**Kick-off: driverless tow tractor for trolley trains**

Our customers move parts on wheeled trolleys in factories and stores, and people walk long distances to pull them. We need a laser-guided, battery-driven tow tractor with a portal mast that collects, pulls and drops these trains by itself. Plan for 120 a year.

**Work**
- Tow 500 kg at 1.2 m/s, and start it on a 5 % ramp. Run light at 1.5 m/s.
- Tow occasional 2,000 kg trains at 0.6 m/s on level floor. They need 1,160 N at the drawbar to start.
- With 500 kg at 1.2 m/s, stop within 1.1 m on the level and 2.1 m down 5 %.
- Run 16 hours on a charge at a mean 250 W, on 48 V, and recharge at a dock unattended.

**Fit**
- At most 820 mm wide, 1,200 mm long and 2,050 mm high. Target mass 350 kg.
- Turn round without a train inside a 1.8 m circle.
- Couple to drawbar eyes to DIN 74054: bore 40, outside 100, thickness 30 mm, centre 165 mm above the floor, up to 40 mm off line.
- Navigate over trolleys stacked 1.6 m high.

**People and place**
- Indoors, dry concrete, sills up to 10 mm.
- A standing person operates it. It must not tip when someone pulls with 200 N at 1.25 m height.
- Driverless truck safety to ISO 3691-4.
- The battery must come out at floor level, without a hoist.

**Making it**
We are a small vehicle builder with our own fabrication, machining, coating and assembly. Outside firms offer casting, moulding, forging, printing, gear cutting, rubber and electronics.

# The design

**What the train asks of one tyre**

1. **Forces.** A 2,000 kg train takes 1,160 N at the drawbar. The tractor's own rolling, at 2 % of 350 kg, adds 69 N, so the tyre must give about 1,230 N. Starting 500 kg on 5 % takes about 290 N for the train, 69 N for the tractor and 417 N for the slope: 776 N.

2. **Three wheels, one driven and steered.** Two driven wheels would steer by speed difference, but need two gearboxes, two brakes and load-carrying castors. I choose one drive wheel at the front and two free wheels behind. At 90 degrees of steering it turns about the rear axle's middle. The furthest nose corner is then 800 mm away, a 1.6 m circle.

3. **Weight belongs over the drive wheel.** The centre of mass lies 190 mm behind the mast, the steering axis 62 and the rear axle 466. The drive wheel carries 350 × 9.81 × 276/404 = 2,350 N. The drawbar's pull, 166 mm up, takes off 1,160 × 166/404 = 477 N. The tyre then needs a friction of 1,230/1,870 = 0.66. Polyurethane at about 0.5 would slip, so the tyre is solid rubber, 250 × 80, at about 0.7 on dry concrete. About 84 kg of steel ballast at the sides, nose and front corners makes this possible.

4. **Sprung castors against tipping.** The centre of mass is only 70 mm inside the line from drive wheel to rear wheel, which resists 350 × 9.81 × 0.070 = 240 N m. The pull at the mast is 200 × 1.25 = 250 N m, so three wheels leave no margin. A fixed fourth wheel would lift the drive wheel on uneven floor. Two castors therefore hang 8 mm clear, each with 400 N preload. One touches after about 2 degrees of tilt and raises the resistance to about 300 N m.

**Turning a loaded wheel and its cables**

5. **Traction.** A 1.5 kW servo gives 4.8 N m at 3,000 rpm. One spur stage from 16 teeth would need a 400-tooth gear, so there are two: 25:114 and 16:88, together 25.1. At 90 % efficiency the wheel gets 108 N m, or 867 N at the tyre, and twice that at peak. Motor speed allows 1.57 m/s. At peak the second stage's teeth carry 216/0.088 = 2,450 N on 22 mm width, about 190 MPa at the root, so the gears are case-hardened 16MnCr5 in oil.

6. **Wheel shaft.** It is 42CrMo4 on two ball bearings. At the 380 kg that I tally for the built tractor, the wheel carries 2,550 N. With that load, a full side slide gives 381 N m at the 35 mm seat, or 90 MPa.

7. **Steering.** If all the load stood at the tyre's edges, turning on the spot would take 0.7 × 2,550 × 0.040 = 71 N m. A 400 W servo, a 50:1 reducer and a 20:120 gear pair are limited to 100 N m rated and 200 peak. At peak the reducer carries 200/6 = 33 of its 40 N m. Speed is 60 degrees a second.

8. **Slewing bearing.** Peak traction of 1,730 N acts 466 mm below the bearing: 810 N m. With the wheel load this equals about 14 kN static, against 76.8. The hollow crossed roller bearing also lets seven drive cables rise through its middle. A free loop of about 0.55 m takes their twist, so steering stops at ±90 degrees in use and at blocks at ±100.

9. **A loose bridge.** The bearing hangs under a 15.9 mm steel bridge, screwed to two welded ledges. Welding the bridge in could warp the bearing's seat.

**Stopping without folding the train**

10. **Brake.** A 4 N m spring brake on the motor gives 4 × 25.1/0.125 = 800 N at the tyre, and powered braking is set to match. More could fold the tractor against its train. With 880 kg rolling, 500 of train and 380 of tractor as tallied, and 0.12 s to react, it stops from 1.2 m/s in 0.94 m, or 1.9 m down 5 %.

11. **Seeing people.** Safety scanners look forward from a nose recess and backward from under the hitch. A safety edge surrounds the nose. Five stop buttons, the edge, scanners, hood switch and drawbar switch feed a safety controller. While a drawbar is coupled, it holds the speed to the limit for the site's heaviest train.

**Coupling, charging and reaching the battery**

12. **Hitch.** A hook would need the drawbar lifted. A self-locking actuator instead drops a pin of nominal 25 mm through the eye. Two cheeks at 45 degrees lead in an eye 50 mm off line and take its push in braking. A sloping plate lifts a low eye.

13. **Battery.** 48 V × 84 Ah = 4,030 Wh, or 16.1 hours at 250 W. It lies low in a drawer, mostly ahead of the rear axle. The rear wall is its door and carries the hitch, rear scanner and three charging contacts. It then weighs about 24 kg, with its centre of mass some 74 mm behind the posts it is screwed to, so unscrewed it would tip onto someone's feet or hands. Two headed pins, welded into these posts, therefore hold it until it is lifted 3 mm. The dock stays dead until a pilot loop closes.

**Looking over the load**

14. **Mast.** A central column would land on the steering bearing. Two posts outside the body reach the chassis directly. They are 38.1 mm square tube with 2.7 mm walls. If one post takes the whole 200 N pull, its section with the cable holes sees about 65 MPa. The lidar's window begins 1,790 mm up.

15. **Body.** At 120 a year, moulds would stand idle. Most covers are 1.9 mm DC01 sheet, folded and welded. A hinged hood and lift-off lid open the electrics.

**How the pieces are made**
- Chassis, bridge, turntable, hitch and bumper lip: S235 plate, laser-cut and tapped, welded where fixed. Ballast: flame-cut.
- Bumper and mast: sawn tube, welded.
- Covers, tray, guards and brackets: laser-cut and folded sheet.
- Gear case and cover: milled 6061 plate, with each part's bearing seats cut in one set-up.
- Shafts, hub, spacers and the rear wall's pins: turned, with the shafts' bearing seats ground. Gears: hobbed.
- Acrylic diffusers, acetal charging block and rubber cable grip: cut from sheet. The control board is our own.
- Bought: motors, reducer, bearings, wheels, castors, battery, drives, safety devices, lidar, cameras, screen, actuator, hood fittings and fasteners.

**Cable routes**
- Mast leads run inside the tubes. Drive cables pass the steering hub. Hitch leads use a duct in the cover. There are no hydraulic or air hoses.

**Order of assembly**
1. Weld and coat the chassis. Fit rear wheels, ballast, castors, bridge and battery runners.
2. Build the drive unit on the bench, raise it through the base plate and screw it to the bridge.
3. Slide in the battery unplugged. Fit the electrics.
4. Lower the body. Fit the front scanner, rear wall, guards and lip.
5. Bolt on the mast, lay the leads, and fit lid and hood. Plug in the battery, close the rear panel and test every stop.

For a battery change, remove the rear panel (six screws), plug, rear wall (four M12) and two tray screws. Two stop screws then free the drawn-out tray. The unscrewed rear wall hangs on its two pins; two people lift it 3 mm and draw it off.

**Check against the brief**
- 500 kg at 1.2 m/s, 5 % start, 1.5 m/s light: met by calculation. At the tallied 380 kg the start takes about 800 N of the rated 867. But where 2,000 kg trains also run, every train is held to 0.6 m/s, so there 1.2 m/s is missed. Before release the safety controller needs a safe way to tell trains of up to 500 kg from heavier ones, so that it frees 1.2 m/s only for the light ones. The model doesn't have it: what to sense, and how a fault in it leaves the train at 0.6 m/s, must still be worked out, and then tested, ramps included.
- 2,000 kg at 0.6 m/s: to be tested. At 350 kg the start needs a friction of 0.66, and dry concrete gives about 0.7. Damp concrete will make it slip.
- Stops: met by calculation at 0.94 and 1.9 m; to be tested.
- 16 hours: missed with an aged battery. A new one lasts 16.1 on full nameplate capacity, but 12.9 at 80 % of it. To last 16 hours then, it must hold 4,000/(48 × 0.8) = 104 Ah, so before release the tractor must get a 105 Ah battery, about 10 kg heavier and in a larger bay. Built as densely as the present one, it would stand 290 × 105/84 = 363 mm high on the same base, and only about 310 fit under the electrical plate. Where plate and leads then go must still be worked out; the model has the 84 Ah battery.
- Dock charging: to be tested.
- Size: met, 738 wide, 1,081 long, 1,838 high.
- Mass: missed. My tally is about 380 kg, to be weighed; the ballast is the price of grip. Can the buyer accept that, and about 390 kg with the larger battery?
- Turning circle: met, 1.6 m.
- Drawbar eye: met, 50 mm off line. Its 30 mm enter a 40 mm gap, whose middle is 166 mm up, and its 40 mm bore takes the 25 mm pin.
- View over 1.6 m: met.
- Standing operator: met, the screen's middle is 1,245 mm up.
- 200 N pull: met at about 300 N m, but the tractor can rock by about 2 degrees until a castor touches.
- 10 mm sills: the castors have 12 mm travel, but take load off the drive wheel. With both pressed 2 mm up on a sill, that is 2 × 420 × 532/404 = 1,106 N. The tyre then grips with only 0.7 × (2,350 - 1,106 - 477) = 540 N, so a 2,000 kg train that halts there can't start again: missed. The castors' preload and clearance must be worked out anew, without losing their hold against tipping, and then tested with a train.
- ISO 3691-4: to be tested and assessed.
- Battery at floor level: met, 57 mm up onto a low trolley, though the heavy rear wall must be set aside first. Its two pins hold it when its screws are out.
- 120 a year: met without moulds.
- Upkeep: the drive tyre must be changed at 243 mm diameter, before the castors carry load on level floor. How far the worn tyre sinks under its load is still to be measured, as that uses up the castors' 8 mm too.

design.py (build123d, millimetres) builds the pieces and their assembly, and ends with product, the parts list, where each made piece names the folder of its shop programs. Its other words: bodies: what moves as one, the first standing still; joins: how the copies of a body hold; joints: a tree, each at 0 in the pose drawn; stops: copies that meet at the end of a range; loops: pins that close a linkage; couples: gears, screws, belts and cables; rolls: how it runs on the floor; springs: their two ends; cables: drawn only; order: each copy with the way it comes from, and how far; show: about six seconds of the product at work; along: threaded on before the wire is fixed; planet: wheels on a carrier; carries: the load of its use; yearly: how many are made in a year; spec: the ratings, loads, sizes and flows of such a product; drives: what moves each axis; unit: two parts of one bought reducer or screw; tolerances: datums, sizes and fits that matter, by piece. Part 1 of 7:

FILE: design.py
"""Laser-guided tow tractor with a portal mast: one wheel steers and drives, two trail.

X runs across the vehicle, the nose points to -Y, and the origin lies on the floor under the mast.
The vehicle's right side is -X. Covers are drawn from the vehicle's origin, as their facets share corners.
"""
import functools
import math

from build123d import *


X, Y, Z = Vector(1, 0, 0), Vector(0, 1, 0), Vector(0, 0, 1)
SIDES = (-1, 1)  # right, left
ON = (Align.CENTER, Align.CENTER, Align.MIN)
UNDER = (Align.CENTER, Align.CENTER, Align.MAX)


def sin(degrees):
    return math.sin(math.radians(degrees))


def cos(degrees):
    return math.cos(math.radians(degrees))


def tan(degrees):
    return math.tan(math.radians(degrees))


# ---------------------------------------------------------------- stock and standards
THIN, SKIN, STOUT, SHEET = 1.52, 1.9, 2.66, 3.04  # 16, 14, 12 and 11 gauge
SLAB, WALL, PLATE, HEAVY, THICK, INCH = 7.94, 9.53, 12.7, 15.88, 19.05, 25.4
PAD_T, PAD_FITTED = 8, 5.5  # foam tape, free and squeezed
LEAD_IN = 0.6
EDGE_BREAK = 0.3  # milled or brushed onto the cut edges of the large covers and plates, whose blanks are those with edge=0; small pieces are tumbled
SEAM_BREAK = 0.2  # round the scanner's recess, where the liner is welded in behind
BEAD = 8  # room for a fillet weld
SEAM = 0.1  # each edge stands back this far from a welded seam
CLEAR = {3: 3.4, 4: 4.5, 5: 5.5, 6: 6.6, 8: 9, 10: 11, 12: 13.5}  # ISO 273, medium
PITCH = {3: 0.5, 4: 0.7, 5: 0.8, 6: 1, 8: 1.25, 10: 1.5, 12: 1.75, 20: 2.5}
CAP_HEAD = {3: (5.5, 2.5), 4: (7, 3), 5: (8.5, 4), 6: (10, 5), 8: (13, 6), 10: (16, 8), 12: (18, 10)}  # ISO 4762: head, key
BUTTON_HEAD = {3: (5.7, 1.65, 2), 4: (7.6, 2.2, 2.5), 5: (9.5, 2.75, 3), 6: (10.5, 3.3, 4)}  # ISO 7380: head, height, key
CLINCH = {3: (4.2, 6.3, 1.5), 4: (5.4, 7.9, 2), 5: (6.4, 8.7, 2)}  # self-clinching nuts: shank, body, height
BEARINGS = {6004: (20, 42, 12), 6005: (25, 47, 12), 6206: (30, 62, 16), 6207: (35, 72, 17)}  # ISO 15
KEYS = {5: (5, 3, 2.3), 6: (6, 3.5, 2.8), 10: (8, 5, 3.3)}  # DIN 6885 by width: height, depth in the shaft, depth in the hub
BUTTON_HOLE = 22.3  # IEC 60947-5-1 panel hole
CABLE_HOLE, PANEL_HOLE, LEAD_HOLE = 22, 16, 12  # for grommets

# ---------------------------------------------------------------- body
BODY_X, DECK_X = 272, 177  # half widths
SKIRT_Z, SHOULDER_Z, DECK_Z = 62, 545, 595
DECK_FRONT, DECK_REAR, SHOULDER_REAR = -36, 447, 476
CORNER_Y, CORNER_Z = 520, 529  # top of the side's rear edge
BACK_Y, BACK_X, DOOR_X = 545, 215, 185  # rear wall, its half width and that of its opening
ARCH = [(358, SKIRT_Z), (358, 150), (410, 208.5)]  # wheel arch behind the guard
ARCH_Z = ARCH[-1][1]
CHEEK_Y, NOSE_Y, CHEEK_ANGLE = -28, -180, 29
NOSE_X = BODY_X - (CHEEK_Y - NOSE_Y) * tan(CHEEK_ANGLE)
CHEEK_L = (CHEEK_Y - NOSE_Y) / cos(CHEEK_ANGLE)
RECESS_Y, RECESS_LOW, RECESS_HIGH = -110, 128, 208
SHOULDER_SCREW_X, SHOULDER_SCREW_Y = 196, 243
LEDGE_Y, LEDGE_W = (24, 464), 20  # deck and shoulders lift off as a lid, whose seam lies in the creases
LID_GAP, LID_FLANGE = 1.5, 20
LID_FOOT_X, LID_FOOT_W, LID_FOOT_LEG, LID_SCREW_Y = 82, 40, 24, -50
REAR_STOP_X, REAR_STOP_Y = 234, 492
# On a cheek, places are (along it from the side, height).
LAMP_WINDOW = [(27, 289), (131, 289), (131, 312), (42, 378), (27, 378)]
LAMP_BAR_AT, LAMP_BAR = (80, 243), (110, 22)
LAMP_OUTLINE = [(14, 222), (148, 222), (148, 312), (58, 400), (14, 400)]
LAMP_STUDS = [(40, 272), (126, 272), (34, 389)]
DIFFUSER = 10
CHEEK_STOP, CHEEK_BUTTON = (60, 324), (108, 307)
SCANNER_W, SCANNER_D, SCANNER_H, SCANNER_Z, SCANNER_BACK = 86, 56, 58, 148, RECESS_Y - SKIN - 3
CRADLE_LOW, CRADLE_HIGH, CRADLE_TIP, CRADLE_REACH, CRADLE_LIP = 131, 166, 147, 74, 16
CRADLE_SCREW_X, CRADLE_SCREW_Z = 20, 141
SCANNER_SCREWS = [(-128, 157), (-150, 157)]  # y, z
SCANNER_CABLE_Y, SCANNER_HOLE = -135, 25  # its two leads leave its underside, and their M12 plugs pass a grommet in the recess's floor
REAR_SCANNER_Z = 99  # a second scanner hangs upside down under the hitch, and looks back under the drawbar

# ---------------------------------------------------------------- hood
HOOD_GAP = 2
HOOD_TOP = (176, -39, 593)
HOOD_SHOULDER, HOOD_ELBOW = (8, 546), (21, 447)  # on the cheek
HOOD_CREASE_X, HOOD_CREASE_Z, HOOD_LIP_Z, HOOD_LOW_Z = 132, 430, 348, 297
HOOD_NOTCH = [(116, HOOD_LOW_Z), (95, 309)]
HOOD_OPEN = 100
HANDLE_AT, HANDLE_SLOPE, HANDLE_L, HANDLE_H, HANDLE_D, HANDLE_COLLAR = (120, 378), -46, 80, 25, 8, (13, 3)
HINGE_X, HINGE_W, HINGE_L, HINGE_T, KNUCKLE = 126, 66, 70, 6, 14
HINGE_HOLES = [(-17, 24), (17, 24), (0, 56)]  # across, and along the leaf from the pin
LOCK_UP = 18  # from the lip's crease
LOCK_D, LOCK_FLAT, LOCK_L, LOCK_CAM, LOCK_LAP = 19, 16, 20, 32, 8
LOCK_RAMP = (12, 3.5)  # the cam's run-up wing: width and rise
KEEPER_X, KEEPER_Z, KEEPER_JOGGLE = 165, (266, 280), 30  # half width, the welded leg, and the joggle's angle
KEEPER_Y = NOSE_Y + 2 * SKIN + PAD_FITTED  # the back of its upright
HOOD_PAD, HOOD_PAD_AT, HOOD_SWITCH_AT = (24, 12, 7), (152, 306), (-126, 304)
STRUT_X, STRUT_HOOD, STRUT_FRAME = 152, (-42, 540), (-38, 377)  # gas spring's studs: the hood stays down until it is lifted 10 degrees
STRUT_L, STRUT_TUBE, STRUT_RISE = 245, 136, 9

# ---------------------------------------------------------------- wheel guards and rear wheels
AXLE_Y, REAR_D, REAR_W, REAR_X = 466, 200, 50, 241  # wheel
GUARD_X, GUARD_FACE, GUARD_FOOT, GUARD_FLANGE = 322, 68, 126, 20  # half lengths of the outer face and at the body
GUARD_LOW, GUARD_KNEE, GUARD_EDGE, GUARD_TOP = 65, 153, 192, 215
GUARD_SCREWS = [(AXLE_Y + s * (GUARD_FOOT + GUARD_FLANGE / 2), 103) for s in SIDES]
VENT, VENT_PITCH, VENT_Z, VENT_RISE, VENT_SLOPE = (36, 7), 22, 126, 23, 50
AXLE_FLANGE, AXLE_FLANGE_T, AXLE_PCD, AXLE_SPIGOT, AXLE_THREAD, AXLE_END = 74, 11, 58, 38, 20, 317
AXLE_SEAT = BEARINGS[6206][0] - 0.01  # g6
REAR_BEARING_X = (REAR_X + 2, REAR_X + REAR_W - 2 - BEARINGS[6206][2])
AXLE_SEAT_END = REAR_BEARING_X[1] + BEARINGS[6206][2] - 0.5
AXLE_RELIEF = (AXLE_THREAD - 3.6, REAR_X + REAR_W + 0.5, 4.15)  # diameter, start, width

# ---------------------------------------------------------------- bumper
FLOOR_Z = 57  # top of the base plate
BUMPER_W, BUMPER_H, BUMPER_WALL, BUMPER_R = 50.8, 38.1, 6.35, 7
BUMPER_GAP, BUMPER_END = 1.5, 257
BUMPER_MID, BUMPER_OUT, BUMPER_TOP = BUMPER_GAP + BUMPER_W / 2, BUMPER_GAP + BUMPER_W, FLOOR_Z + BUMPER_H
BASE_OUT, LIP_SCREW_OUT, LIP_OUT, EDGE_W, EDGE_H, LIP_START = 20, 34, 73, 40, 20, -5  # from the body's skin
# The safety edge's foot clips into three C-rails of its full height, which are screwed to the lip's edge
EDGE_RAIL_D, EDGE_RAIL_BACK, EDGE_RAIL_WALL, EDGE_RAIL_MOUTH, EDGE_FOOT, EDGE_BARB = 9, 2, 1.5, 13, 3, 1.8
FRONT_EDGE_RAIL, CORNER_EDGE_RAIL, EDGE_SCREW_PITCH = (460, 5), (220, 3), 90  # length and screws
EDGE_Z, EDGE_LEAD_AT = FLOOR_Z - SLAB / 2, (-66, -6.2)  # its lead leaves through the right rail's back, under the lip
LIP_SCREW_X, LIP_SCREW_S = 120, 130
LIP_BRACKET_S, LIP_BRACKET_W, LIP_BRACKET_LEG, LIP_BRACKET_FOOT, LIP_BRACKET_PITCH, LIP_BRACKET_Z = 72, 52, 27, 17, 30, 74
BRUSH_Y, BRUSH_L, BRUSH_SCREW_X = -155, 340, 140
GLOW_Y, GLOW_L = 130, 200  # lamp strips under the side rails

# ---------------------------------------------------------------- mast
TUBE, TUBE_WALL, TUBE_R = 38.1, 2.7, 3.5
POST_X = BODY_X + 2 + TUBE / 2
KNEE_Z, MAST_TOP, CROSS_TOP, RAFTER_ANGLE = 1396, 1723, 1355, 20
TOP_Z, CROSS_Z = MAST_TOP - TUBE / 2, CROSS_TOP - TUBE / 2
TOP_X = POST_X - (TOP_Z - KNEE_Z) * tan(RAFTER_ANGLE)
RAFTER_L = (TOP_Z - KNEE_Z) / cos(RAFTER_ANGLE)
MAST_BOLT_Z, MAST_CABLE_Z, PLUG_HOLE = 486, 524, 20
POST_PLUGS = (MAST_BOLT_Z, MAST_CABLE_Z, CROSS_Z)  # plugged holes in the posts' outer faces, for a key and for drawing cables
BOX_X, BOX_LOW, BOX_SIDE_Y, BOX_FRONT_Y, BOX_BEVEL = 159, 1136, -58, -78, 23
BOX_BACK = [(-TUBE / 2, CROSS_TOP - TUBE - 2), (-7, 1295), (-7, 1210), (-22, BOX_LOW)]  # y, z under the crossbar
BOX_Z = (BOX_LOW + CROSS_TOP) / 2
BOX_SCREW_X, BOX_SCREW_Y, BOX_CABLE_X = 110, -35, 60
FACE_W, FACE_H, FACE_SCREW = 264, 168, (124, 76)
FACE_Y = BOX_FRONT_Y - THIN
SCREEN_X, SCREEN_BEZEL, SCREEN_CUT, SCREEN_GLASS, SCREEN_DEEP = 28, (201, 146), (192, 138), (154, 86), 32
CONTROL_X, STOP_Z, START_Z, RESET_Z, RESET_D = -102, 1276, 1222, 1189, 12
LAMP_Y, LAMP_Z, LAMP_D, LAMP_BASE, LAMP_TIER, LAMP_RING, LAMP_CAP, LAMP_STEM = -46, 1237, 50, 23, 29, 10, 45, 16
SOUND_PORT, SOUND_PORT_Z = (28, 11), 19  # in the buzzer's front
LAMP_SHELF_Y, LAMP_SHELF_H, LAMP_CABLE_Z = -74, 28, 1198
LAMP_SCREWS = [(0, -16), (0, 16)]
HEAD_X, HEAD_FRONT, HEAD_REAR = 77, -78, 76
HEAD_EAR = [(HEAD_REAR, 0), (HEAD_REAR, 30), (68, 60), (-50, 62), (-68, 50), (HEAD_FRONT, 16), (HEAD_FRONT, 0)]  # y, height
EAR_SLOTS = [([(-30, 36), (-52, 34)], (26, 5.5), 75), ([(16, 42)], (30, 9), 0), ([(42, 46), (54, 46)], (11, 4.5), 90)]  # places, size, slope
HEAD_CABLE_X, HEAD_SLOT = 61, (PLUG_HOLE, LEAD_HOLE)  # a slot that the camera's USB-C plug passes
LIDAR_W, LIDAR_H, LIDAR_WAIST, LIDAR_CAP, LIDAR_SCREW = 104, 64, (64, 39), (84, 9), 40
CAMERA_W, CAMERA_D, CAMERA_H, CAMERA_SCREW, CAMERA_Y = 90, 24, 25, 22.5, -66

# ---------------------------------------------------------------- chassis
FRAME_X = 228  # inner face of the side plates
FRAME_OUT = FRAME_X + WALL
FRAME_FRONT, FRAME_TOP, CROSS_Y, REAR_WALL_Y = -20, 505, 240, 529.5
LIFT_AT, LIFT_D = (190, 520), 22  # a lifting eye in each side plate, over the centre of mass
DOORWAY_X, REAR_POST_TOP = 188, 205  # the battery leaves between two posts, to which the rear wall is screwed
REAR_BOLT_X, REAR_BOLT_Z = 205, (85, 180)
REAR_WALL_BOLTS = [(REAR_BOLT_X, z) for z in REAR_BOLT_Z]
WALL_PIN, WALL_PIN_HEAD, WALL_PIN_HOLE, WALL_PIN_Z = 12, 18, 19, sum(REAR_BOLT_Z) / 2  # two headed pins hold the rear wall when its screws are out
WALL_PIN_LIFT = (WALL_PIN_HOLE - WALL_PIN) / 2 - 0.4  # it comes off only when it is lifted this far
STEER_Y, WELL_D = 62, 352  # steering axis and the well round it
TAIL = [(REAR_WALL_Y + 1.5, ARCH_Z - 0.5), (BACK_Y + 5, ARCH_Z - 0.5), (614, GUARD_KNEE), (614, SKIRT_Z)]  # tail cover's outer face
TAIL_W = BODY_X - FRAME_X + 3
BOSS_L = BODY_X - SKIN - FRAME_OUT
BALLAST_Y, BALLAST_Z = (-12, 228), (66, 416)  # all ballast lies near the drive wheel or ahead of it, for its grip
BALLAST_BOLTS = [(9, 110), (207, 372)]
BALLAST_ROOM = 3  # round the wheels' wells
NOSE_BALLAST_T, NOSE_BALLAST_Y, NOSE_BALLAST_IN, NOSE_BALLAST_SCREW = 50.8, -108, 7, (60, -154)  # thickness, rear edge, room inside the skin
PLUG_NOTCH = (50, 32)  # in the nose ballast, about the scanner's grommet: a plug goes down into it, and out to the rear
CORNER_BALLAST_T, CORNER_BALLAST_X, CORNER_BALLAST_Y, CORNER_BEVEL, CORNER_BOLT_Y, CORNER_BOLT_PITCH = 101.6, 100, (-104, -24), 12, -40, 60  # it carries a castor
TOE = [(FRAME_FRONT, 226), (-60, 206), (-60, 100), (-50, FLOOR_Z)]  # the side plates reach forward to hold it
# A sprung stabiliser castor stands under each front corner. It hangs clear of a level floor by more than the drive tyre sinks and wears, so that the drive wheel keeps its load
CASTOR_AT, CASTOR_WELL, CASTOR_CLEAR, CASTOR_TRAVEL = (171, -84), 120, 8, 12
CASTOR_D, CASTOR_W, CASTOR_TRAIL, CASTOR_AXLE, CASTOR_HEAD, CASTOR_STEM, CASTOR_PIN = 75, 25, 18, 10, 50, 25, 12
CASTOR_FLANGE, CASTOR_SCREW_X, CASTOR_GUIDE, CASTOR_SPRING = (94, 48, 6), 35, 40, (22.8, 30, 60)  # the spring's bore, outside and fitted length; it is 99 long when free
CASTOR_AXLE_Z, CASTOR_CROWN = CASTOR_CLEAR + CASTOR_D / 2, (CASTOR_CLEAR + 77, CASTOR_CLEAR + 81)
CASTOR_Z, CASTOR_COLLAR = CASTOR_CLEAR + 104, (CASTOR_CLEAR + 130, CASTOR_CLEAR + 136)  # the flange's top; the plunger's collar, which the spring holds down on a ledge
CORNER_BALLAST_Z = CASTOR_Z + CORNER_BALLAST_T / 2
CORNER_BOLTS = [(CORNER_BOLT_Y, CORNER_BALLAST_Z + s * CORNER_BOLT_PITCH / 2) for s in SIDES]
BATTERY_W, BATTERY_D, BATTERY_H, BATTERY_PLAY = 300, 248, 290, 1.5
BATTERY_Y = CROSS_Y + WALL + SHEET + BATTERY_PLAY + BATTERY_D / 2  # its tray is pushed home against the cross wall
BATTERY_Z = FLOOR_Z + SHEET
BATTERY_TOP, BATTERY_BACK = BATTERY_Z + BATTERY_H, BATTERY_Y + BATTERY_D / 2
# The battery's only terminals are a shrouded socket on its back, whose mouth looks along +X.
SOCKET_AT, SOCKET, PLUG_BODY, PLUG_NOSE, POLE_PITCH = (-92, 295), (48, 22, 50), (46, 20, 40), (42, 16, 24), 22
STRAP_Y, STRAP_W, STRAP_T, STRAP_STUD_X, STRAP_END, PAD_L = (BATTERY_Y - 63, BATTERY_Y + 63), 38.1, 3, 168, 180, 280
TRAY_X, TRAY_H, TRAY_SCREW, TRAY_SLOT = 184, 22, (160, 488), 13  # inside its sides
TRAY_GRIP_X, TRAY_GRIP, TRAY_GRIP_END, HAND_SLOT = 130, 100, 566, (84, 24)
RUNNER_X, RUNNER_H, RUNNER_L, RUNNER_LIP, RUNNER_FOOT = DOORWAY_X + 0.5, SHEET + TRAY_H + 1.5, 236, 167, 214  # they guide the tray and hold it down
RUNNER_SCREW_X, RUNNER_STOP_X, RUNNER_PITCH = 204, 175, 88
STRAP_LINE = [(STRAP_END, 0), (BATTERY_W / 2 + 2, 0), (BATTERY_W / 2 + 2, BATTERY_H + PAD_FITTED)]  # half of its underside
SHELF_Z, SHELF_X, SHELF_Y = 385, 242, (282, 509)  # electrical plate
SHELF_FLANGE, SHELF_RISER = 18, (-5, 197, 73)  # its rear flange rises between these x, for main fuse and isolator
SHELF_TOP = SHELF_Z + SHEET
SHELF_SCREW_Y = (388, 492)
BRACKET_X, BRACKET_FOOT, BRACKET_W = 180, 46, 22  # cover brackets
FLOOR_CABLE = (256, -18)  # holes for the safety edge's and the floor lamps' leads, which rise outside the side plates

# ---------------------------------------------------------------- drive unit
# Along the axles, sizes are the vehicle's x; in the gear case, places are (above the wheel axle, across).
DRIVE_D, DRIVE_W = 250, 80
BACKLASH = 0.08  # off each gear's teeth
MOTOR_PINION, COUNTER_GEAR = (1.5, 25, 0), (1.5, 114, 0)  # module, teeth, shift
COUNTER_PINION, WHEEL_GEAR = (2, 16, 0.3), (2, 88, -0.3)
STEER_PINION, RING_GEAR, STEER_REDUCER = (2, 20, 0), (2, 120, 0), 50
COUNTER_UP = WHEEL_GEAR[0] * (WHEEL_GEAR[1] + COUNTER_PINION[1]) / 2
MOTOR_UP = COUNTER_UP + COUNTER_GEAR[0] * (COUNTER_GEAR[1] + MOTOR_PINION[1]) / 2
STEER_REACH = RING_GEAR[0] * (RING_GEAR[1] + STEER_PINION[1]) / 2
CASE_IN, SEAL_X, BEARING_X, LOW_FLOOR, MOTOR_FACE, HIGH_FLOOR, CASE_OUT, COVER_OUT = 44, 44.5, 53, 70, 80, 96, 112, 132
CASE_HALF, CASE_CHAMFER, CASE_UP, COVER_UP = 98, 53, 291, 247
WHEEL_ROOM, COUNTER_ROOM, PINION_ROOM, MOTOR_ROOM = 185, 180, 48, 116
MOTOR_BAY_UP, MOTOR_BAY_R = MOTOR_UP - 60, 11
COVER_SCREWS = [(u, s * v) for u, v in ((-90.5, 41.5), (-41.5, 90.5), (53, 88), (160, 87), (230, 72)) for s in SIDES]
DOWELS, DOWEL_D, DOWEL_L = [(190, -84), (198, 84)], 6, 20
COVER_SINK, COVER_THREAD, MOTOR_THREAD = (11, 7), 15, 19
OIL_PLUGS, BREATHER_AT, OIL_THREAD, OIL_PLUG_L = [(-84, 0), (40, 60)], (178, 30), (10, 1), 8  # drain and level; it is filled at the breather
CASE_ROW = 78
CASE_BOLTS, CASE_DOWELS = ([(x, s * CASE_ROW) for x in xs for s in SIDES] for xs in ((59, 97), ((CASE_IN + CASE_OUT) / 2,)))
WHEEL_SPIGOT, WHEEL_FLANGE, WHEEL_PCD, WEB_X, FLANGE_X = 50, 98, 76, 10, (24, 38)
SEAL_D, SEAL_OD, SEAL_W = 40, 62, 7
ANVIL_WAY, END_CAP_D, END_CAP_W = 32, 35, 7  # a bore behind the countershaft lets the press's anvil back its bearing's inner ring; an end cap then shuts it
WHEEL_SEAT, COUNTER_SEAT, PRESS = 34, 22, 0.04
HOUSING_FIT, SHAFT_FIT = 0.02, 0.01  # N7 and k5 seats of the rings that are pressed
WHEEL_GEAR_END, OUTER_BEARING_END, SHAFT_END = 94, CASE_OUT + BEARINGS[6005][2], 127.5
CIRCLIP_GROOVE, CIRCLIP_T = (23.9, 1.3), 1.2  # DIN 471 for a shaft of 25
MOTOR_SQUARE, MOTOR_PILOT, MOTOR_PCD, MOTOR_SHAFT, MOTOR_FLANGE = 110, 95, 130, (19, 40), 12
MOTOR_L, BRAKE_D, BRAKE_L, BRAKE_LEVER, ENCODER_L, AIR_GAP = 160, 87, 36, 112, 26, 0.5
BRAKE_SWITCH, BRAKE_SWITCH_ANGLE = (10, 20, 12), 45  # it sees the armature lifted; the coil's cores leave with its own
MOTOR_BOX = (20, 40, 26)  # terminal box
MOTOR_CORE, SERVO_CORE = (54, 40, 120), (30, 22, 76)  # a rotor's diameter, and its ends from the flange
TABLE_Z = DRIVE_D / 2 + CASE_UP  # underside of the turntable
TABLE_TOP = TABLE_Z + HEAVY
HUB_D, HUB_H, HUB_SPIGOT, HUB_BORE, RING_T, RING_BORE = 134, 22, 70, 56, 18, 160
SLEW_D, SLEW_OD, SLEW_B, SLEW_PITCH, SLEW_IN, SLEW_OUT, SLEW_HOLES, SLEW_SINK = 90, 210, 25, 147.5, 112, 187, 12, 8.6
RING_LIP, RING_LIP_D, RING_REGISTER = 4, SLEW_OD + 16, SLEW_OD + 0.08  # registers on the bearing's outer ring
SLEW_Z = TABLE_TOP + HUB_H
SLEW_SEAT = (SLEW_OD + 0.05, 3)  # a register in the bridge's underside, cut before the bridge is screwed in
BRIDGE_Z = SLEW_Z + SLEW_B - SLEW_SEAT[1]
BRIDGE_TOP = BRIDGE_Z + HEAVY
BRIDGE_FRONT, BRIDGE_REAR, BRIDGE_PLAY = -60, CROSS_Y + WALL, 1.5  # it lies on two ledges, clear of side plates and cross wall
BRIDGE_LEDGE, BRIDGE_BOLT_X, BRIDGE_BOLT_PITCH = (38, 186), 208, 150
BRIDGE_LEDGE_Y = CROSS_Y - BRIDGE_LEDGE[1] / 2
PINION_ANGLE = 135  # from +X round the steering axis
PINION_AT = (STEER_REACH * cos(PINION_ANGLE), STEER_REACH * sin(PINION_ANGLE))
REDUCER_D, REDUCER_L, REDUCER_PILOT, REDUCER_PCD, REDUCER_SHAFT, SERVO_SQUARE, SERVO_L = 62, 92, 40, 52, 14, 60, 118
STEER_RANGE, STEER_SWITCH, STEER_STOP = 90, 95, 100
SERVO_PILOT, SERVO_PCD = (50, 3), 70
SWITCH_L, SWITCH_OUT, SWITCH_GAP, SWITCH_NUT, SWITCH_HOLE = 46, 5, 2.5, 4, 12.5
STOP_POST_R, STOP_POST_D, STOP_BLOCK = 142, 24, (30, 44, PLATE)
CASE_SINK, REDUCER_SINK = (18, 8), (9.5, 5.5)  # counterbores in the turntable
TABLE_CLAMPS = [(-50, -48), (52, 112)]  # it is screwed down by these holes for boring
# The drive unit's cables: diameter, and the angle at which each lies round the steering motor's, the last. Each phase is a core of 10 mm2.
HUB_CABLES = {"U": (8, 120), "V": (8, 180), "W": (8, 240), "encoder": (6, 300), "brake": (5, 0), "feedback": (6, 60), "steering": (7, 30)}
GRIP_CIRCLE, BUNDLE_CIRCLE = 32, 16  # on which they lie in the hub's grip, and from there to the clip
GRIP_T, GRIP_UP, GRIP_SQUEEZE = 12, 6, 1
CLIP_D, CLIP_W, CLIP_T, CLIP_BEND, CLIP_HOLE, CLIP_HX, CLIP_END = 25, 12, 1.4, 1, 5.3, 20.5, 26.5  # P-clip
CLIP_AT, CLIP_POST = (12, 234), 60
LOOP_X, LOOP_Y = 95, (-14, 160)  # a free loop between grip and clip: over 0.5 m, so that they twist less than 180 degrees a metre

# ---------------------------------------------------------------- hitch and rear fittings
HITCH_Y, HITCH_PIN, HITCH_STROKE, JAW_Z, JAW_GAP, JAW_W, JAW_END = 666, 25, 60, 127, 40, 90, 702
UPPER_JAW_Z = JAW_Z + THICK + JAW_GAP
JAW_TOP = UPPER_JAW_Z + THICK
HITCH_PLATE_X, HITCH_PLATE_Z, HITCH_BOLTS = 80, (118, 250), [(s * 62, z) for s in SIDES for z in (142, 230)]
JAW_ROOT = REAR_WALL_Y + HEAVY
# A drawbar eye to DIN 74054 (bore 40, 100 outside, 30 thick) is led in from 50 aside, and pushes on two cheeks at 45 degrees, never on pin or switch.
DRAWBAR_EYE, DRAWBAR_SEAT = 100, HITCH_Y + 4.5  # its diameter, and its centre when it lies on both
FUNNEL_Y, FUNNEL_SPAN = DRAWBAR_SEAT - DRAWBAR_EYE / 2 / sin(45), (30, 120)  # where the cheeks' faces would meet, and their ends from there
THROAT_Y, JAW_FLARE_Y, JAW_MOUTH = HITCH_Y - 54, 620, 190
DRAWBAR_SWITCH, DRAWBAR_GAP = (18, 50), 1.5  # the gap is 4.7 when the eye hangs on the pin
BUSH_OD, BUSH_L, BUSH_FIT, RAMP_L, RAMP_W, RAMP_ANGLE = 32, 20, 0.05, 90, 210, 25
PIN_HEAD, PIN_NECK_Z, PIN_TOP, ROD_EYE_Z, PIN_PLAY = 34, JAW_TOP + 4, 243, 232, 0.3
ACTUATOR_L, ACTUATOR_MOTOR = 165 + HITCH_STROKE, 38  # pin to pin, run out; the motor's axis, ahead of the rod's
TOP_EYE_Z, TOWER_X, TOWER_TOP = ROD_EYE_Z + ACTUATOR_L, 26, 482
EYE_PIN, EYE_PIN_L, EYE_PIN_GROOVE, EYE_HOLE, EYE_SLEEVE = 6, 75, (5, 71.6, 0.74), 6.2, 15  # groove: diameter, start, width
HOUSING_SCREW_Y, HOUSING_FRONT, DUCT_TOP = (590, 680), 600, 268  # the cover stands off, so that the rear panel lifts out; the leads run in a low duct
CHARGE_AT, CHARGE_BLOCK, CHARGE_BAR, CHARGE_PITCH = (138, 299), (84, 124), (70, 22), 30  # from below: minus, pilot, plus
CHARGE_T, CHARGE_NOTCH, CHARGE_SLEEVE, CHARGE_WALL_TOP = THICK, (46, 226), 10, 368
FAN_AT, FAN_W, FAN_T, FAN_PITCH, FAN_GUARD_T = (-118, 460), 120, 25, 105, 2
FILTER_W, FILTER_BASE, FILTER_MAT = 124, 3, 6
REAR_CAMERA_AT, AERIAL_AT = (120, 478), (0, 508)
DOOR_SCREWS = [(s * 200, z) for s in SIDES for z in (235, 375, 515)]

# ---------------------------------------------------------------- electrics
# Flanged units: place, size, and the half pitches of their screws.
TRACTION_DRIVE = ((-112, 334), (176, 92, 54), (82, 32))
STEERING_DRIVE = ((38, 334), (112, 80, 36), (50, 28))
COMPUTER = ((162, 334), (124, 96, 48), (56, 34))
FUSE_X, ISOLATOR_X, RISER_Z = 58, 155, 425  # behind the rear panel, through which the isolator's knob stands
FUSE_BODY, ISOLATOR_BODY, ISOLATOR_POLES, KNOB_HOLE = (34, 72, 24), (56, 56, 30), 24, 44
CONTACTORS_AT, CHARGER_AT, DIODE_AT = [(-100, 212), (-46, 212)], (75, 212), (-188, 139)
FUSE_ROW = 24  # at the bridge's front, in reach under the hood
CHARGE_FUSE_AT, *BRANCH_FUSES_AT = [(x, FUSE_ROW) for x in (-205, -184, -163)]  # charging, converter, steering driver
BRANCH_BODY, CONTACTOR_BODY, DIODE_BODY = (16, 36, 20), (44, 44, 44), (34, 66, 30)
ISOLATOR_SCREW, FUSE_SCREW, BRANCH_SCREW, CONTACTOR_SCREW, DIODE_SCREW, LUG_T = 36, 44, 26, 29, 40, 3
RAIL_Y, RAIL_L, RAIL_SCREW_X = 447, 400, 190  # EN 60715 top-hat rail, 35 x 7.5
RAIL_W, RAIL_H = 35, 7.5
# Units on the rail: x, then width, depth and height.
CONVERTER, SAFETY_UNIT = (-135, (85, 120, 104)), (-57, (67, 100, 104))
MOTION_UNIT, NETWORK_UNIT, WIFI_UNIT = (28, (100, 100, 72)), (105, (30, 90, 72)), (152, (40, 90, 72))
BOARD_AT, BOARD_W, BOARD_L, BOARD_T, BOARD_INSET, STANDOFF = (188, 148), 130, 72, 1.6, 4.5, 10

PLUG_PITCH, PLUG_ROW = 14, 27
# The board's two rows of plugs, from front to rear, with their JST series and poles. Only plugs with the same pin-out are alike.
BOARD_PLUGS = {
    -1: {"left cheek lamp": ("PH", 3), "left floor lamp": ("XH", 2), "left button": ("PH", 4), "fan": ("XH", 2),
         "hitch actuator": ("XH", 5), "drawbar switch": ("XH", 3), "CAN": ("XH", 4), "24 V": ("VH", 2)},
    1: {"right cheek lamp": ("PH", 3), "right floor lamp": ("XH", 2), "right button": ("PH", 4), "stack light": ("PH", 5),
        "left switch": ("XH", 3), "right switch": ("XH", 3), "home switch": ("XH", 3), "hitch stop": ("PH", 2)},
}
PLUGS_AT = {name: (PLUG_PITCH * (k - 3.5), row * PLUG_ROW) for row, plugs in BOARD_PLUGS.items() for k, name in enumerate(plugs)}

# ================================================================ drawing aids
def spot(point, normal, x_dir=None):
    """A place on a face: Z is the face's normal."""
    return Plane(point, x_dir=x_dir, z_dir=normal).location


def flipped(points):
    return [(-x, *rest) for x, *rest in points]


def whole(half):
    """An outline from its half on +X."""
    return [*half, *flipped(half)[::-1]]


def level(z, *points):
    return [(*p[:2], z) for p in points]


def pair(facet):
    return [facet, flipped(facet)]


def grid(a, b):
    return [(s * a, t * b) for s in SIDES for t in SIDES]


def ring_of(diameter, count, start=0):
    return [(diameter / 2 * cos(start + 360 * k / count), diameter / 2 * sin(start + 360 * k / count)) for k in range(count)]


def normal_of(facet):
    """The unit normal of a flat facet, whose sign follows the way it is wound."""
    p = [Vector(v) for v in facet]
    return sum((a.cross(b) for a, b in zip(p, p[1:] + p[:1])), Vector()).normalized()


def on_facet(corners, x=None, y=None, z=None):
    """The point in the plane of these corners that has the two coordinates given."""
    n, given = tuple(normal_of(corners)), (x, y, z)
    rest = sum(c * (v - o) for c, v, o in zip(n, given, corners[0]) if v is not None)
    return tuple(o - rest / c if v is None else v for c, v, o in zip(n, given, corners[0]))


def common_edge(one, other):
    """Where two facets meet: a point, the edge's direction, and the way from it into each. None if they don't."""
    along = normal_of(one).cross(normal_of(other))
    if along.length < 1e-3:
        return None
    along, spans, ways = along.normalized(), [], []
    for a, b in ((one, other), (other, one)):
        ends = [Vector(p) for p in a if abs((Vector(p) - Vector(b[0])).dot(normal_of(b))) < 1e-3]
        if len(ends) < 2:
            return None
        way = normal_of(a).cross(along)
        ways.append(way if sum((Vector(p) - ends[0]).dot(way) for p in a) > 0 else -way)
        spans.append([p.dot(along) for p in ends])
    if min(map(max, spans)) - max(map(min, spans)) < 1:
        return None
    return ends[0], along, *ways


def set_back(points, origin, way, distance):
    """A facet less the strip along one of its edges."""
    depth, kept = [(p - origin).dot(way) - distance for p in points], []
    for p, q, a, b in zip(points, points[1:] + points[:1], depth, depth[1:] + depth[:1]):
        if a >= 0:
            kept.append(p)
        if a * b < 0:
            kept.append(p + (q - p) * (a / (a - b)))
    return kept


def flat_part(corners, normal, thickness, edge, bends, seams):
    """One flat of a folded piece, with its cut edges broken, but for a weld's root. Bends and seams are (a point, the way into the flat, how far in the flat ends)."""
    def on(line, ends):
        return any(all(abs((line @ t - origin).dot(way) - back) < 1e-4 for t in (0, 1)) for origin, way, back in ends)

    solid = Solid.extrude(Face(Wire.make_polygon(corners)), normal * -thickness)
    inner, *_, outer = solid.faces().sort_by(Axis(corners[0], normal))
    cut = [e for face, covered in ((outer, bends), (inner, bends + seams)) for e in face.edges() if not on(e, covered)]
    return solid.chamfer(edge, None, cut) if edge and cut else solid


def break_edges(edge, rims, holes=False):
    """Chamfers all round these faces or cut-outs. Round holes stay sharp in thin sheet, where nuts are clinched."""
    if edge:
        chamfer([e for rim in rims for e in rim.edges() if holes or not e.is_closed], edge)


def broad_faces(builder):
    return builder.faces().sort_by(SortBy.AREA)[-2:]


def folded(facets, thickness, out, welded_to=(), edge=0):
    """Sheet metal from the facets of the face that shows; out is the way that the first facet looks.

    Each facet is bent from the first earlier one that it meets, with an inner radius of one thickness.
    Where it meets another facet, or one in welded_to, its edge stands back for a corner weld. edge is the break on the cut edges.
    """
    flats = [[Vector(p) for p in facet] for facet in facets]
    normals, bends = [normal_of(facets[0]) * math.copysign(1, normal_of(facets[0]).dot(Vector(out)))], []
    for j, facet in enumerate(facets[1:], 1):
        i, (origin, along, a, b) = next((i, line) for i in range(j) if (line := common_edge(facets[i], facet)))
        normals.append(along.cross(b) * -along.cross(a).dot(normals[i]))
        angle, radius = 180 - a.get_angle(b), 2 * thickness if b.dot(normals[i]) < 0 else -thickness
        back = abs(radius) * tan(angle / 2)
        flats[i], flats[j] = set_back(flats[i], origin, a, back), set_back(flats[j], origin, b, back)
        bends.append((i, j, origin, along, a, b, back, angle, radius))
    bent, seams = {frozenset(bend[:2]) for bend in bends}, [[] for _ in facets]
    for i, facet in enumerate(facets):
        for j, other in enumerate([*facets, *welded_to]):
            if i != j and {i, j} not in bent and (line := common_edge(facet, other)):
                origin, _, a, b = line
                seams[i].append((origin, a, thickness / tan(a.get_angle(b) / 2) + (SEAM if j >= len(facets) else 3 * SEAM)))
                flats[i] = set_back(flats[i], *seams[i][-1])
    roots = [[(origin, a if k == i else b, back) for i, j, origin, _, a, b, back, *_ in bends if k in (i, j)] for k in range(len(facets))]
    solids = [flat_part(flat, n, thickness, edge, *ends) for flat, n, *ends in zip(flats, normals, roots, seams)]
    for i, j, origin, along, a, b, back, angle, radius in bends:
        spans = [[(p - origin).dot(along) for p in flats[k] if abs((p - origin).dot(way) - back) < 1e-4] for k, way in ((i, a), (j, b))]
        start, end = (origin + a * back + along * s for s in (max(map(min, spans)), min(map(max, spans))))
        section = Face(Wire.make_polygon([start, end, end - normals[i] * thickness, start - normals[i] * thickness]))
        solids.append(Solid.revolve(section, angle, Axis(start - normals[i] * radius, (normals[i] * radius).cross(-a))))
    return solids[0].fuse(*solids[1:], tol=1e-4).clean()


def strip(line, x0, x1):
    """The facets of a strip from x0 to x1 that follows a line of (y, z) corners."""
    return [[(x0, *a), (x1, *a), (x1, *b), (x0, *b)] for a, b in zip(line, line[1:])]


def half_section(start, outside, inside=(), edge=0.5):
    """The section of a turned piece: its steps as (diameter, z at which it ends), with the corners chamfered."""
    def side(steps):
        ends = [start, *(z for _, z in steps)]
        return [(d / 2, z) for (d, _), span in zip(steps, zip(ends, ends[1:])) for z in span]

    corners = [Vector(p) for p in side(outside) + side(inside or [(0, outside[-1][1])])[::-1]]
    points = []
    for before, p, after in zip(corners[-1:] + corners, corners, corners[1:] + corners[:1]):
        a, b = before - p, after - p
        sharp = p.X > 0 and b.cross(a).Z > 0 and min(a.length, b.length) > 1.5 * edge > 0
        points += [p + a.normalized() * edge, p + b.normalized() * edge] if sharp else [p]
    return Plane.XZ * Face(Wire.make_polygon(points))


def tip_diameter(gear):
    module, teeth, shift = gear
    return module * (teeth + 2 + 2 * shift)


def gear_outline(gear):
    """Involute teeth of 20 degrees with the root that a hob leaves, one tooth on +X."""
    module, teeth, shift = gear
    pitch, tip, root = module * teeth / 2, tip_diameter(gear) / 2, module * (teeth / 2 - 1.25 + shift)
    thick = module * (math.pi / 2 + 2 * shift * tan(20)) - BACKLASH

    def half_angle(r):
        slope = math.acos(min(1, pitch * cos(20) / r))
        return math.degrees(thick / 2 / pitch + tan(20) - math.radians(20) - math.tan(slope) + slope)

    def at(r, angle):
        return Vector(r * cos(angle), r * sin(angle))

    foot = math.hypot(root, (pitch - root) / tan(20))  # where the involute begins
    toe = math.degrees((thick / 2 + (pitch - root) * tan(20)) / pitch)  # where the root circle begins
    fillet_ = [(math.hypot(root, s), toe + math.degrees(s / pitch - math.atan(s / root))) for s in ((pitch - root) / tan(20) * k / 3 for k in range(3))]
    flank = [(r, half_angle(r)) for r in (foot + (tip - foot) * k / 4 for k in range(5))]
    edges = []
    for k in range(teeth):
        mid, step = 360 * k / teeth, 360 / teeth
        edges += [Edge.make_spline([at(r, mid - a) for r, a in fillet_ + flank[:1]]),
                  Edge.make_spline([at(r, mid - a) for r, a in flank]),
                  Edge.make_line(at(tip, mid - flank[-1][1]), at(tip, mid + flank[-1][1])),
                  Edge.make_spline([at(r, mid + a) for r, a in flank[::-1]]),
                  Edge.make_spline([at(r, mid + a) for r, a in flank[:1] + fillet_[::-1]]),
                  Edge.make_line(at(root, mid + toe), at(root, mid + step - toe))]
    return Face(Wire(edges))


def in_mesh(gear, turned, mate):
    """How far the mate is turned to mesh with a gear; both angles count from the line that leads from gear to mate."""
    return 180 + (180 - turned * gear[1]) / mate[1]


def lead_in(diameter):
    """The chamfer at the mouth of a bore that goes down from the present places."""
    Cone(diameter / 2 - LEAD_IN, diameter / 2 + LEAD_IN, 2 * LEAD_IN, align=UNDER, mode=Mode.SUBTRACT)


def keyway(bore, width):
    """A hub's keyway on +X."""
    return Face(Wire.make_polygon([(0, -width / 2), (bore / 2 + KEYS[width][2], -width / 2), (bore / 2 + KEYS[width][2], width / 2), (0, width / 2)]))


def key_plane(shaft, width, z):
    """The floor of a shaft's keyseat on +X, with the key's middle at z."""
    return Plane((shaft / 2 - KEYS[width][1], 0, z), x_dir=Z, z_dir=X)


# ================================================================ places that several pieces share
def cheek(along, z, out=0, side=1):
    return (side * (BODY_X - along * sin(CHEEK_ANGLE) + out * cos(CHEEK_ANGLE)), CHEEK_Y - along * cos(CHEEK_ANGLE) - out * sin(CHEEK_ANGLE), z)


def cheek_normal(side):
    return Vector(side * cos(CHEEK_ANGLE), -sin(CHEEK_ANGLE), 0)


def cheek_spot(at, side, out=0, facing=1):
    return spot(cheek(*at, out, side), cheek_normal(side) * facing, Z)


def cheek_plane(side, depth=0, thickness=0):
    """X along the cheek and Y up, for a flat piece that lies this deep under the skin."""
    return Plane(cheek(0, 0, -depth - (thickness if side < 0 else 0), side), x_dir=(-side * sin(CHEEK_ANGLE), -cos(CHEEK_ANGLE), 0), z_dir=cheek_normal(side) * -side)


def nose_plan(out):
    """The two corners of the nose's plan on +X, this far outside the skin."""
    return [(BODY_X + out, CHEEK_Y - out * tan(CHEEK_ANGLE / 2)), (NOSE_X + out * tan(45 - CHEEK_ANGLE / 2), NOSE_Y - out)]


def lip_line(out):
    return whole([cheek(LIP_START, 0, out)[:2], nose_plan(out)[1]])


def lip_band(inner, outer):
    return [*lip_line(inner), *lip_line(outer)[::-1]]


# Body facets on +X.
DECK_CORNER, SHOULDER_CORNER, SIDE_CORNER = (DECK_X, DECK_REAR, DECK_Z), (BODY_X, SHOULDER_REAR, SHOULDER_Z), (BODY_X, CORNER_Y, CORNER_Z)
BACK_CORNER = on_facet([DECK_CORNER, SHOULDER_CORNER, SIDE_CORNER], x=BACK_X, y=BACK_Y)
BACK_Z = BACK_CORNER[2]
DECK = whole([(DECK_X, DECK_FRONT, DECK_Z), DECK_CORNER])
SHOULDER = [(DECK_X, DECK_FRONT, DECK_Z), (BODY_X, CHEEK_Y, SHOULDER_Z), SHOULDER_CORNER, DECK_CORNER]
SHOULDER_NORMAL = Vector(DECK_Z - SHOULDER_Z, 0, BODY_X - DECK_X).normalized()
SIDE_TOP = SHOULDER_Z - SKIN / SHOULDER_NORMAL.Z
SIDE = [(BODY_X, CHEEK_Y, SIDE_TOP), (BODY_X, CHEEK_Y, SKIRT_Z), *[(BODY_X, *p) for p in ARCH], (BODY_X, CORNER_Y, ARCH_Z), SIDE_CORNER,
        on_facet([DECK_CORNER, SHOULDER_CORNER, SIDE_CORNER], x=BODY_X, z=SIDE_TOP)]
LEDGE = [(BODY_X - w * SHOULDER_NORMAL.Z, y, SIDE_TOP + w * SHOULDER_NORMAL.X) for w, ends in ((0, LEDGE_Y), (LEDGE_W, LEDGE_Y[::-1])) for y in ends]
HAUNCH = [SIDE_CORNER, (BODY_X, CORNER_Y, ARCH_Z), (BACK_X, BACK_Y, ARCH_Z), BACK_CORNER]
JAMB = [BACK_CORNER, (BACK_X, BACK_Y, ARCH_Z), (DOOR_X, BACK_Y, ARCH_Z), (DOOR_X, BACK_Y, BACK_Z)]
REAR_SLOPE, REAR_CORNER = whole([DECK_CORNER, BACK_CORNER]), [DECK_CORNER, SHOULDER_CORNER, SIDE_CORNER, BACK_CORNER]
NOSE_EDGE_Z = HOOD_LOW_Z - HOOD_GAP
NOSE_FRONT = whole([(NOSE_X, NOSE_Y, RECESS_HIGH), (NOSE_X, NOSE_Y, NOSE_EDGE_Z), *[(x, NOSE_Y, z - HOOD_GAP) for x, z in HOOD_NOTCH]])
CHEEK = [cheek(*p) for p in ((0, SKIRT_Z), (CHEEK_L, SKIRT_Z), (CHEEK_L, NOSE_EDGE_Z - 1), (HOOD_ELBOW[0] - HOOD_GAP, HOOD_ELBOW[1] - 1), (HOOD_SHOULDER[0] - 1, SHOULDER_Z - 3), (0, SHOULDER_Z - 3))]
SHOULDER_SCREW = on_facet(SHOULDER, x=SHOULDER_SCREW_X, y=SHOULDER_SCREW_Y)
SHOULDER_SPOTS = [spot(Vector(s * SHOULDER_SCREW[0], *SHOULDER_SCREW[1:]), (s * SHOULDER_NORMAL.X, 0, SHOULDER_NORMAL.Z)) for s in SIDES]

REAR_STOP_SPOTS = [spot(on_facet(f, x=s * REAR_STOP_X, y=REAR_STOP_Y), normal_of(f) * math.copysign(1, normal_of(f).Z)) for s, f in zip(SIDES, pair(REAR_CORNER)[::-1])]

# Hood facets on +X. The crease's end lies in the wing's plane.
HOOD_LIP, HOOD_CHIN = (NOSE_X, NOSE_Y, HOOD_LIP_Z), (NOSE_X, NOSE_Y, HOOD_LOW_Z)
HOOD_CREASE = on_facet([HOOD_TOP, cheek(*HOOD_SHOULDER), HOOD_LIP], x=HOOD_CREASE_X, z=HOOD_CREASE_Z)
HOOD_MIDDLE = [whole([HOOD_TOP, HOOD_CREASE]), whole([HOOD_CREASE, HOOD_LIP]), whole([HOOD_LIP, HOOD_CHIN, *[(x, NOSE_Y, z) for x, z in HOOD_NOTCH]])]
HOOD_WING = [[HOOD_TOP, cheek(*HOOD_SHOULDER), HOOD_LIP, HOOD_CREASE], [cheek(*HOOD_SHOULDER), cheek(*HOOD_ELBOW), HOOD_CHIN, HOOD_LIP]]
HOOD_DOWN = Vector(0, HOOD_CREASE[1] - HOOD_TOP[1], HOOD_CREASE_Z - HOOD_TOP[2]).normalized()
HOOD_OUT = Vector(0, HOOD_DOWN.Z, -HOOD_DOWN.Y)
BROW_DOWN = Vector(0, NOSE_Y - HOOD_CREASE[1], HOOD_LIP_Z - HOOD_CREASE_Z).normalized()
LOCK = Plane(Vector(0, NOSE_Y, HOOD_LIP_Z) - BROW_DOWN * LOCK_UP, x_dir=BROW_DOWN, z_dir=(0, BROW_DOWN.Z, -BROW_DOWN.Y))
HINGE_Z = DECK_Z + KNUCKLE / 2
HINGE_Y = HOOD_TOP[1] + (KNUCKLE / 2 - (HINGE_Z - HOOD_TOP[2]) * HOOD_OUT.Z) / HOOD_OUT.Y
# A hinge leaf has its origin on the pin, Y along the leaf and Z away from the sheet.
DECK_LEAVES = [spot((s * HINGE_X, HINGE_Y, HINGE_Z), Z, X) for s in SIDES]
HOOD_LEAVES = [spot((s * HINGE_X, HINGE_Y, HINGE_Z), HOOD_OUT, -X) for s in SIDES]
HANDLE_FEET = [(HANDLE_AT[0] + s * HANDLE_L / 2 * cos(HANDLE_SLOPE), HANDLE_AT[1] + s * HANDLE_L / 2 * sin(HANDLE_SLOPE)) for s in SIDES]
STRUT_WAY = (Vector(0, *STRUT_FRAME) - Vector(0, *STRUT_HOOD)).normalized()
OVER = Rot(180, 0, 0)  # turns a place over, to face the other way


def leaf_holes(leaves):
    """Where the leaves' screws pass the sheet's outer face."""
    return [leaf * Pos(x, y, -KNUCKLE / 2) for leaf in leaves for x, y in HINGE_HOLES]


def behind(place, depth):
    """The place on the far face of a sheet."""
    return place * Pos(0, 0, -depth) * OVER


def side_spot(side, x, y, z, facing=1):
    return spot((side * x, y, z), X * (side * facing), Z)


def axle(up, x=0):
    """An axle of the drive unit: Z along it, X up."""
    return spot((x, STEER_Y, DRIVE_D / 2 + up), X, Z)


def round_steering(angle, radius):
    """A point at an angle from straight behind the steering axis."""
    return (-radius * sin(angle), STEER_Y + radius * cos(angle))


def in_bundle(name, circle):
    """Where one of the drive unit's cables lies, from the bundle's middle."""
    return ring_of(circle * (name != "steering"), 1, HUB_CABLES[name][1])[0]


STEERING = Pos(0, STEER_Y, 0)
COUNTER_TURN = in_mesh(WHEEL_GEAR, 0, COUNTER_PINION)
COUNTER = axle(COUNTER_UP) * Rot(0, 0, COUNTER_TURN)
MOTOR = axle(MOTOR_UP, MOTOR_FACE)
ROTOR = MOTOR * Rot(0, 0, in_mesh(COUNTER_GEAR, COUNTER_TURN, MOTOR_PINION))
REDUCER = STEERING * Pos(*PINION_AT, TABLE_Z) * Rot(0, 0, PINION_ANGLE)
PINION = REDUCER * Rot(0, 0, in_mesh(RING_GEAR, -PINION_ANGLE, STEER_PINION))
PINION_UP = (HEAVY + 2, HEAVY + HUB_H + 1)  # the steering pinion's faces, from the reducer's flange
MOTOR_PINION_X = (HIGH_FLOOR + 1 - MOTOR_FACE, MOTOR_SHAFT[1] + 0.5)  # the motor pinion's faces, from the motor's flange
SLEW_BOLTS = [p for k, p in enumerate(ring_of(SLEW_OUT, SLEW_HOLES)) if k % 3]  # through the bridge; the other four hold the ring gear
NIPPLE = Rot(0, 0, 15) * spot((0, -SLEW_OD / 2, SLEW_B / 2), -Y)
REDUCER_SCREWS = [(PINION_AT[0] + a, PINION_AT[1] + b) for a, b in ring_of(REDUCER_PCD, 4)]
RING_SCREWS = ring_of(SLEW_OUT, 4)
LIMIT_ANGLE = STEER_SWITCH + math.degrees(math.asin(STOP_POST_D / 2 / STOP_POST_R))  # a limit switch trips at the post's leading edge
SWITCHES_AT = [round_steering(a, STOP_POST_R) for a in (0, LIMIT_ANGLE, -LIMIT_ANGLE)]
STOP_BLOCKS = [STEERING * Rot(0, 0, s * STEER_STOP) * Pos(-s * (STOP_POST_D + STOP_BLOCK[1]) / 2, STOP_POST_R - 4, BRIDGE_Z - STOP_BLOCK[2]) for s in SIDES]
STOP_SCREWS = [(s * 11, 0) for s in SIDES]
BRACKET_SCREWS = [(BRACKET_X - x, 0) for x in (16, 36)]
BOARD = Pos(*BOARD_AT, BRIDGE_TOP + STANDOFF) * Rot(0, 0, 90)
BOARD_HOLES = grid(BOARD_W / 2 - BOARD_INSET, BOARD_L / 2 - BOARD_INSET)
BRIDGE_UNITS = [([DIODE_AT], DIODE_SCREW), ([CHARGE_FUSE_AT, *BRANCH_FUSES_AT], BRANCH_SCREW), ([*CONTACTORS_AT, CHARGER_AT], CONTACTOR_SCREW)]
BRIDGE_UNIT_SCREWS = [(x, y + s * half) for places, half in BRIDGE_UNITS for x, y in places for s in SIDES]
LID_SCREWS = [(s * LID_FOOT_X, LID_SCREW_Y) for s in SIDES]
CLIP_POST_AT = (CLIP_AT[0] + CLIP_HX, CLIP_AT[1])
CLIP_RISE = CLIP_D / 2 + CLIP_T
BRIDGE_BOLTS = [(x, BRIDGE_LEDGE_Y + y) for x, y in grid(BRIDGE_BOLT_X, BRIDGE_BOLT_PITCH / 2)]
TRAY_SCREWS, NOSE_BALLAST_SCREWS = whole([TRAY_SCREW]), whole([NOSE_BALLAST_SCREW])
CASTORS = [(s * CASTOR_AT[0], CASTOR_AT[1]) for s in SIDES]
CASTOR_SCREWS = [(s * CASTOR_SCREW_X, 0) for s in SIDES]
RUNNER_SCREWS = [(s * RUNNER_SCREW_X, BATTERY_Y + k * RUNNER_PITCH) for s in SIDES for k in (-1, 0, 1)]
BATTERY_SOCKET = spot((SOCKET_AT[0], BATTERY_BACK + SOCKET[1] / 2, SOCKET_AT[1]), X, Z)  # its mouth
MAIN_FUSE, MAIN_SWITCH = (spot((x, SHELF_Y[1] + SHEET, RISER_Z), Y, Z) for x in (FUSE_X, ISOLATOR_X))  # their Y is the vehicle's X
RISER_SCREWS = [place * Pos(0, s * half) for place, half in ((MAIN_FUSE, FUSE_SCREW), (MAIN_SWITCH, ISOLATOR_SCREW)) for s in SIDES]
SCANNERS = [Location(), Pos(0, REAR_WALL_Y + RECESS_Y, REAR_SCANNER_Z + SCANNER_Z) * OVER]  # the nose's scanner and brackets, and the same turned over
CRADLE_SCREWS = [spot((s * CRADLE_SCREW_X, RECESS_Y, CRADLE_SCREW_Z), -Y) for s in SIDES]
STRAP_STUDS = [(s * STRAP_STUD_X, y) for y in STRAP_Y for s in SIDES]
RAIL_SCREWS = [(s * RAIL_SCREW_X, RAIL_Y) for s in SIDES]
SHELF_UNIT_SCREWS = [(x + a, y + b) for (x, y), _, pitch in (TRACTION_DRIVE, STEERING_DRIVE, COMPUTER) for a, b in grid(*pitch)]
LIP_SCREWS = [(s * LIP_SCREW_X, NOSE_Y - LIP_SCREW_OUT) for s in SIDES] + [cheek(LIP_SCREW_S, 0, LIP_SCREW_OUT, s)[:2] for s in SIDES]
LIP_BRACKETS = [spot(cheek(LIP_BRACKET_S, FLOOR_Z, BUMPER_OUT, s), Z, cheek_normal(s).cross(Z)) for s in SIDES]  # Y points outward
# An edge rail's place is the middle of its back: X along it, Z outward.
CORNER_EDGE_RAILS = [spot(cheek(LIP_START + 1 + CORNER_EDGE_RAIL[0] / 2, EDGE_Z, LIP_OUT, s), cheek_normal(s), Z.cross(cheek_normal(s))) for s in SIDES]
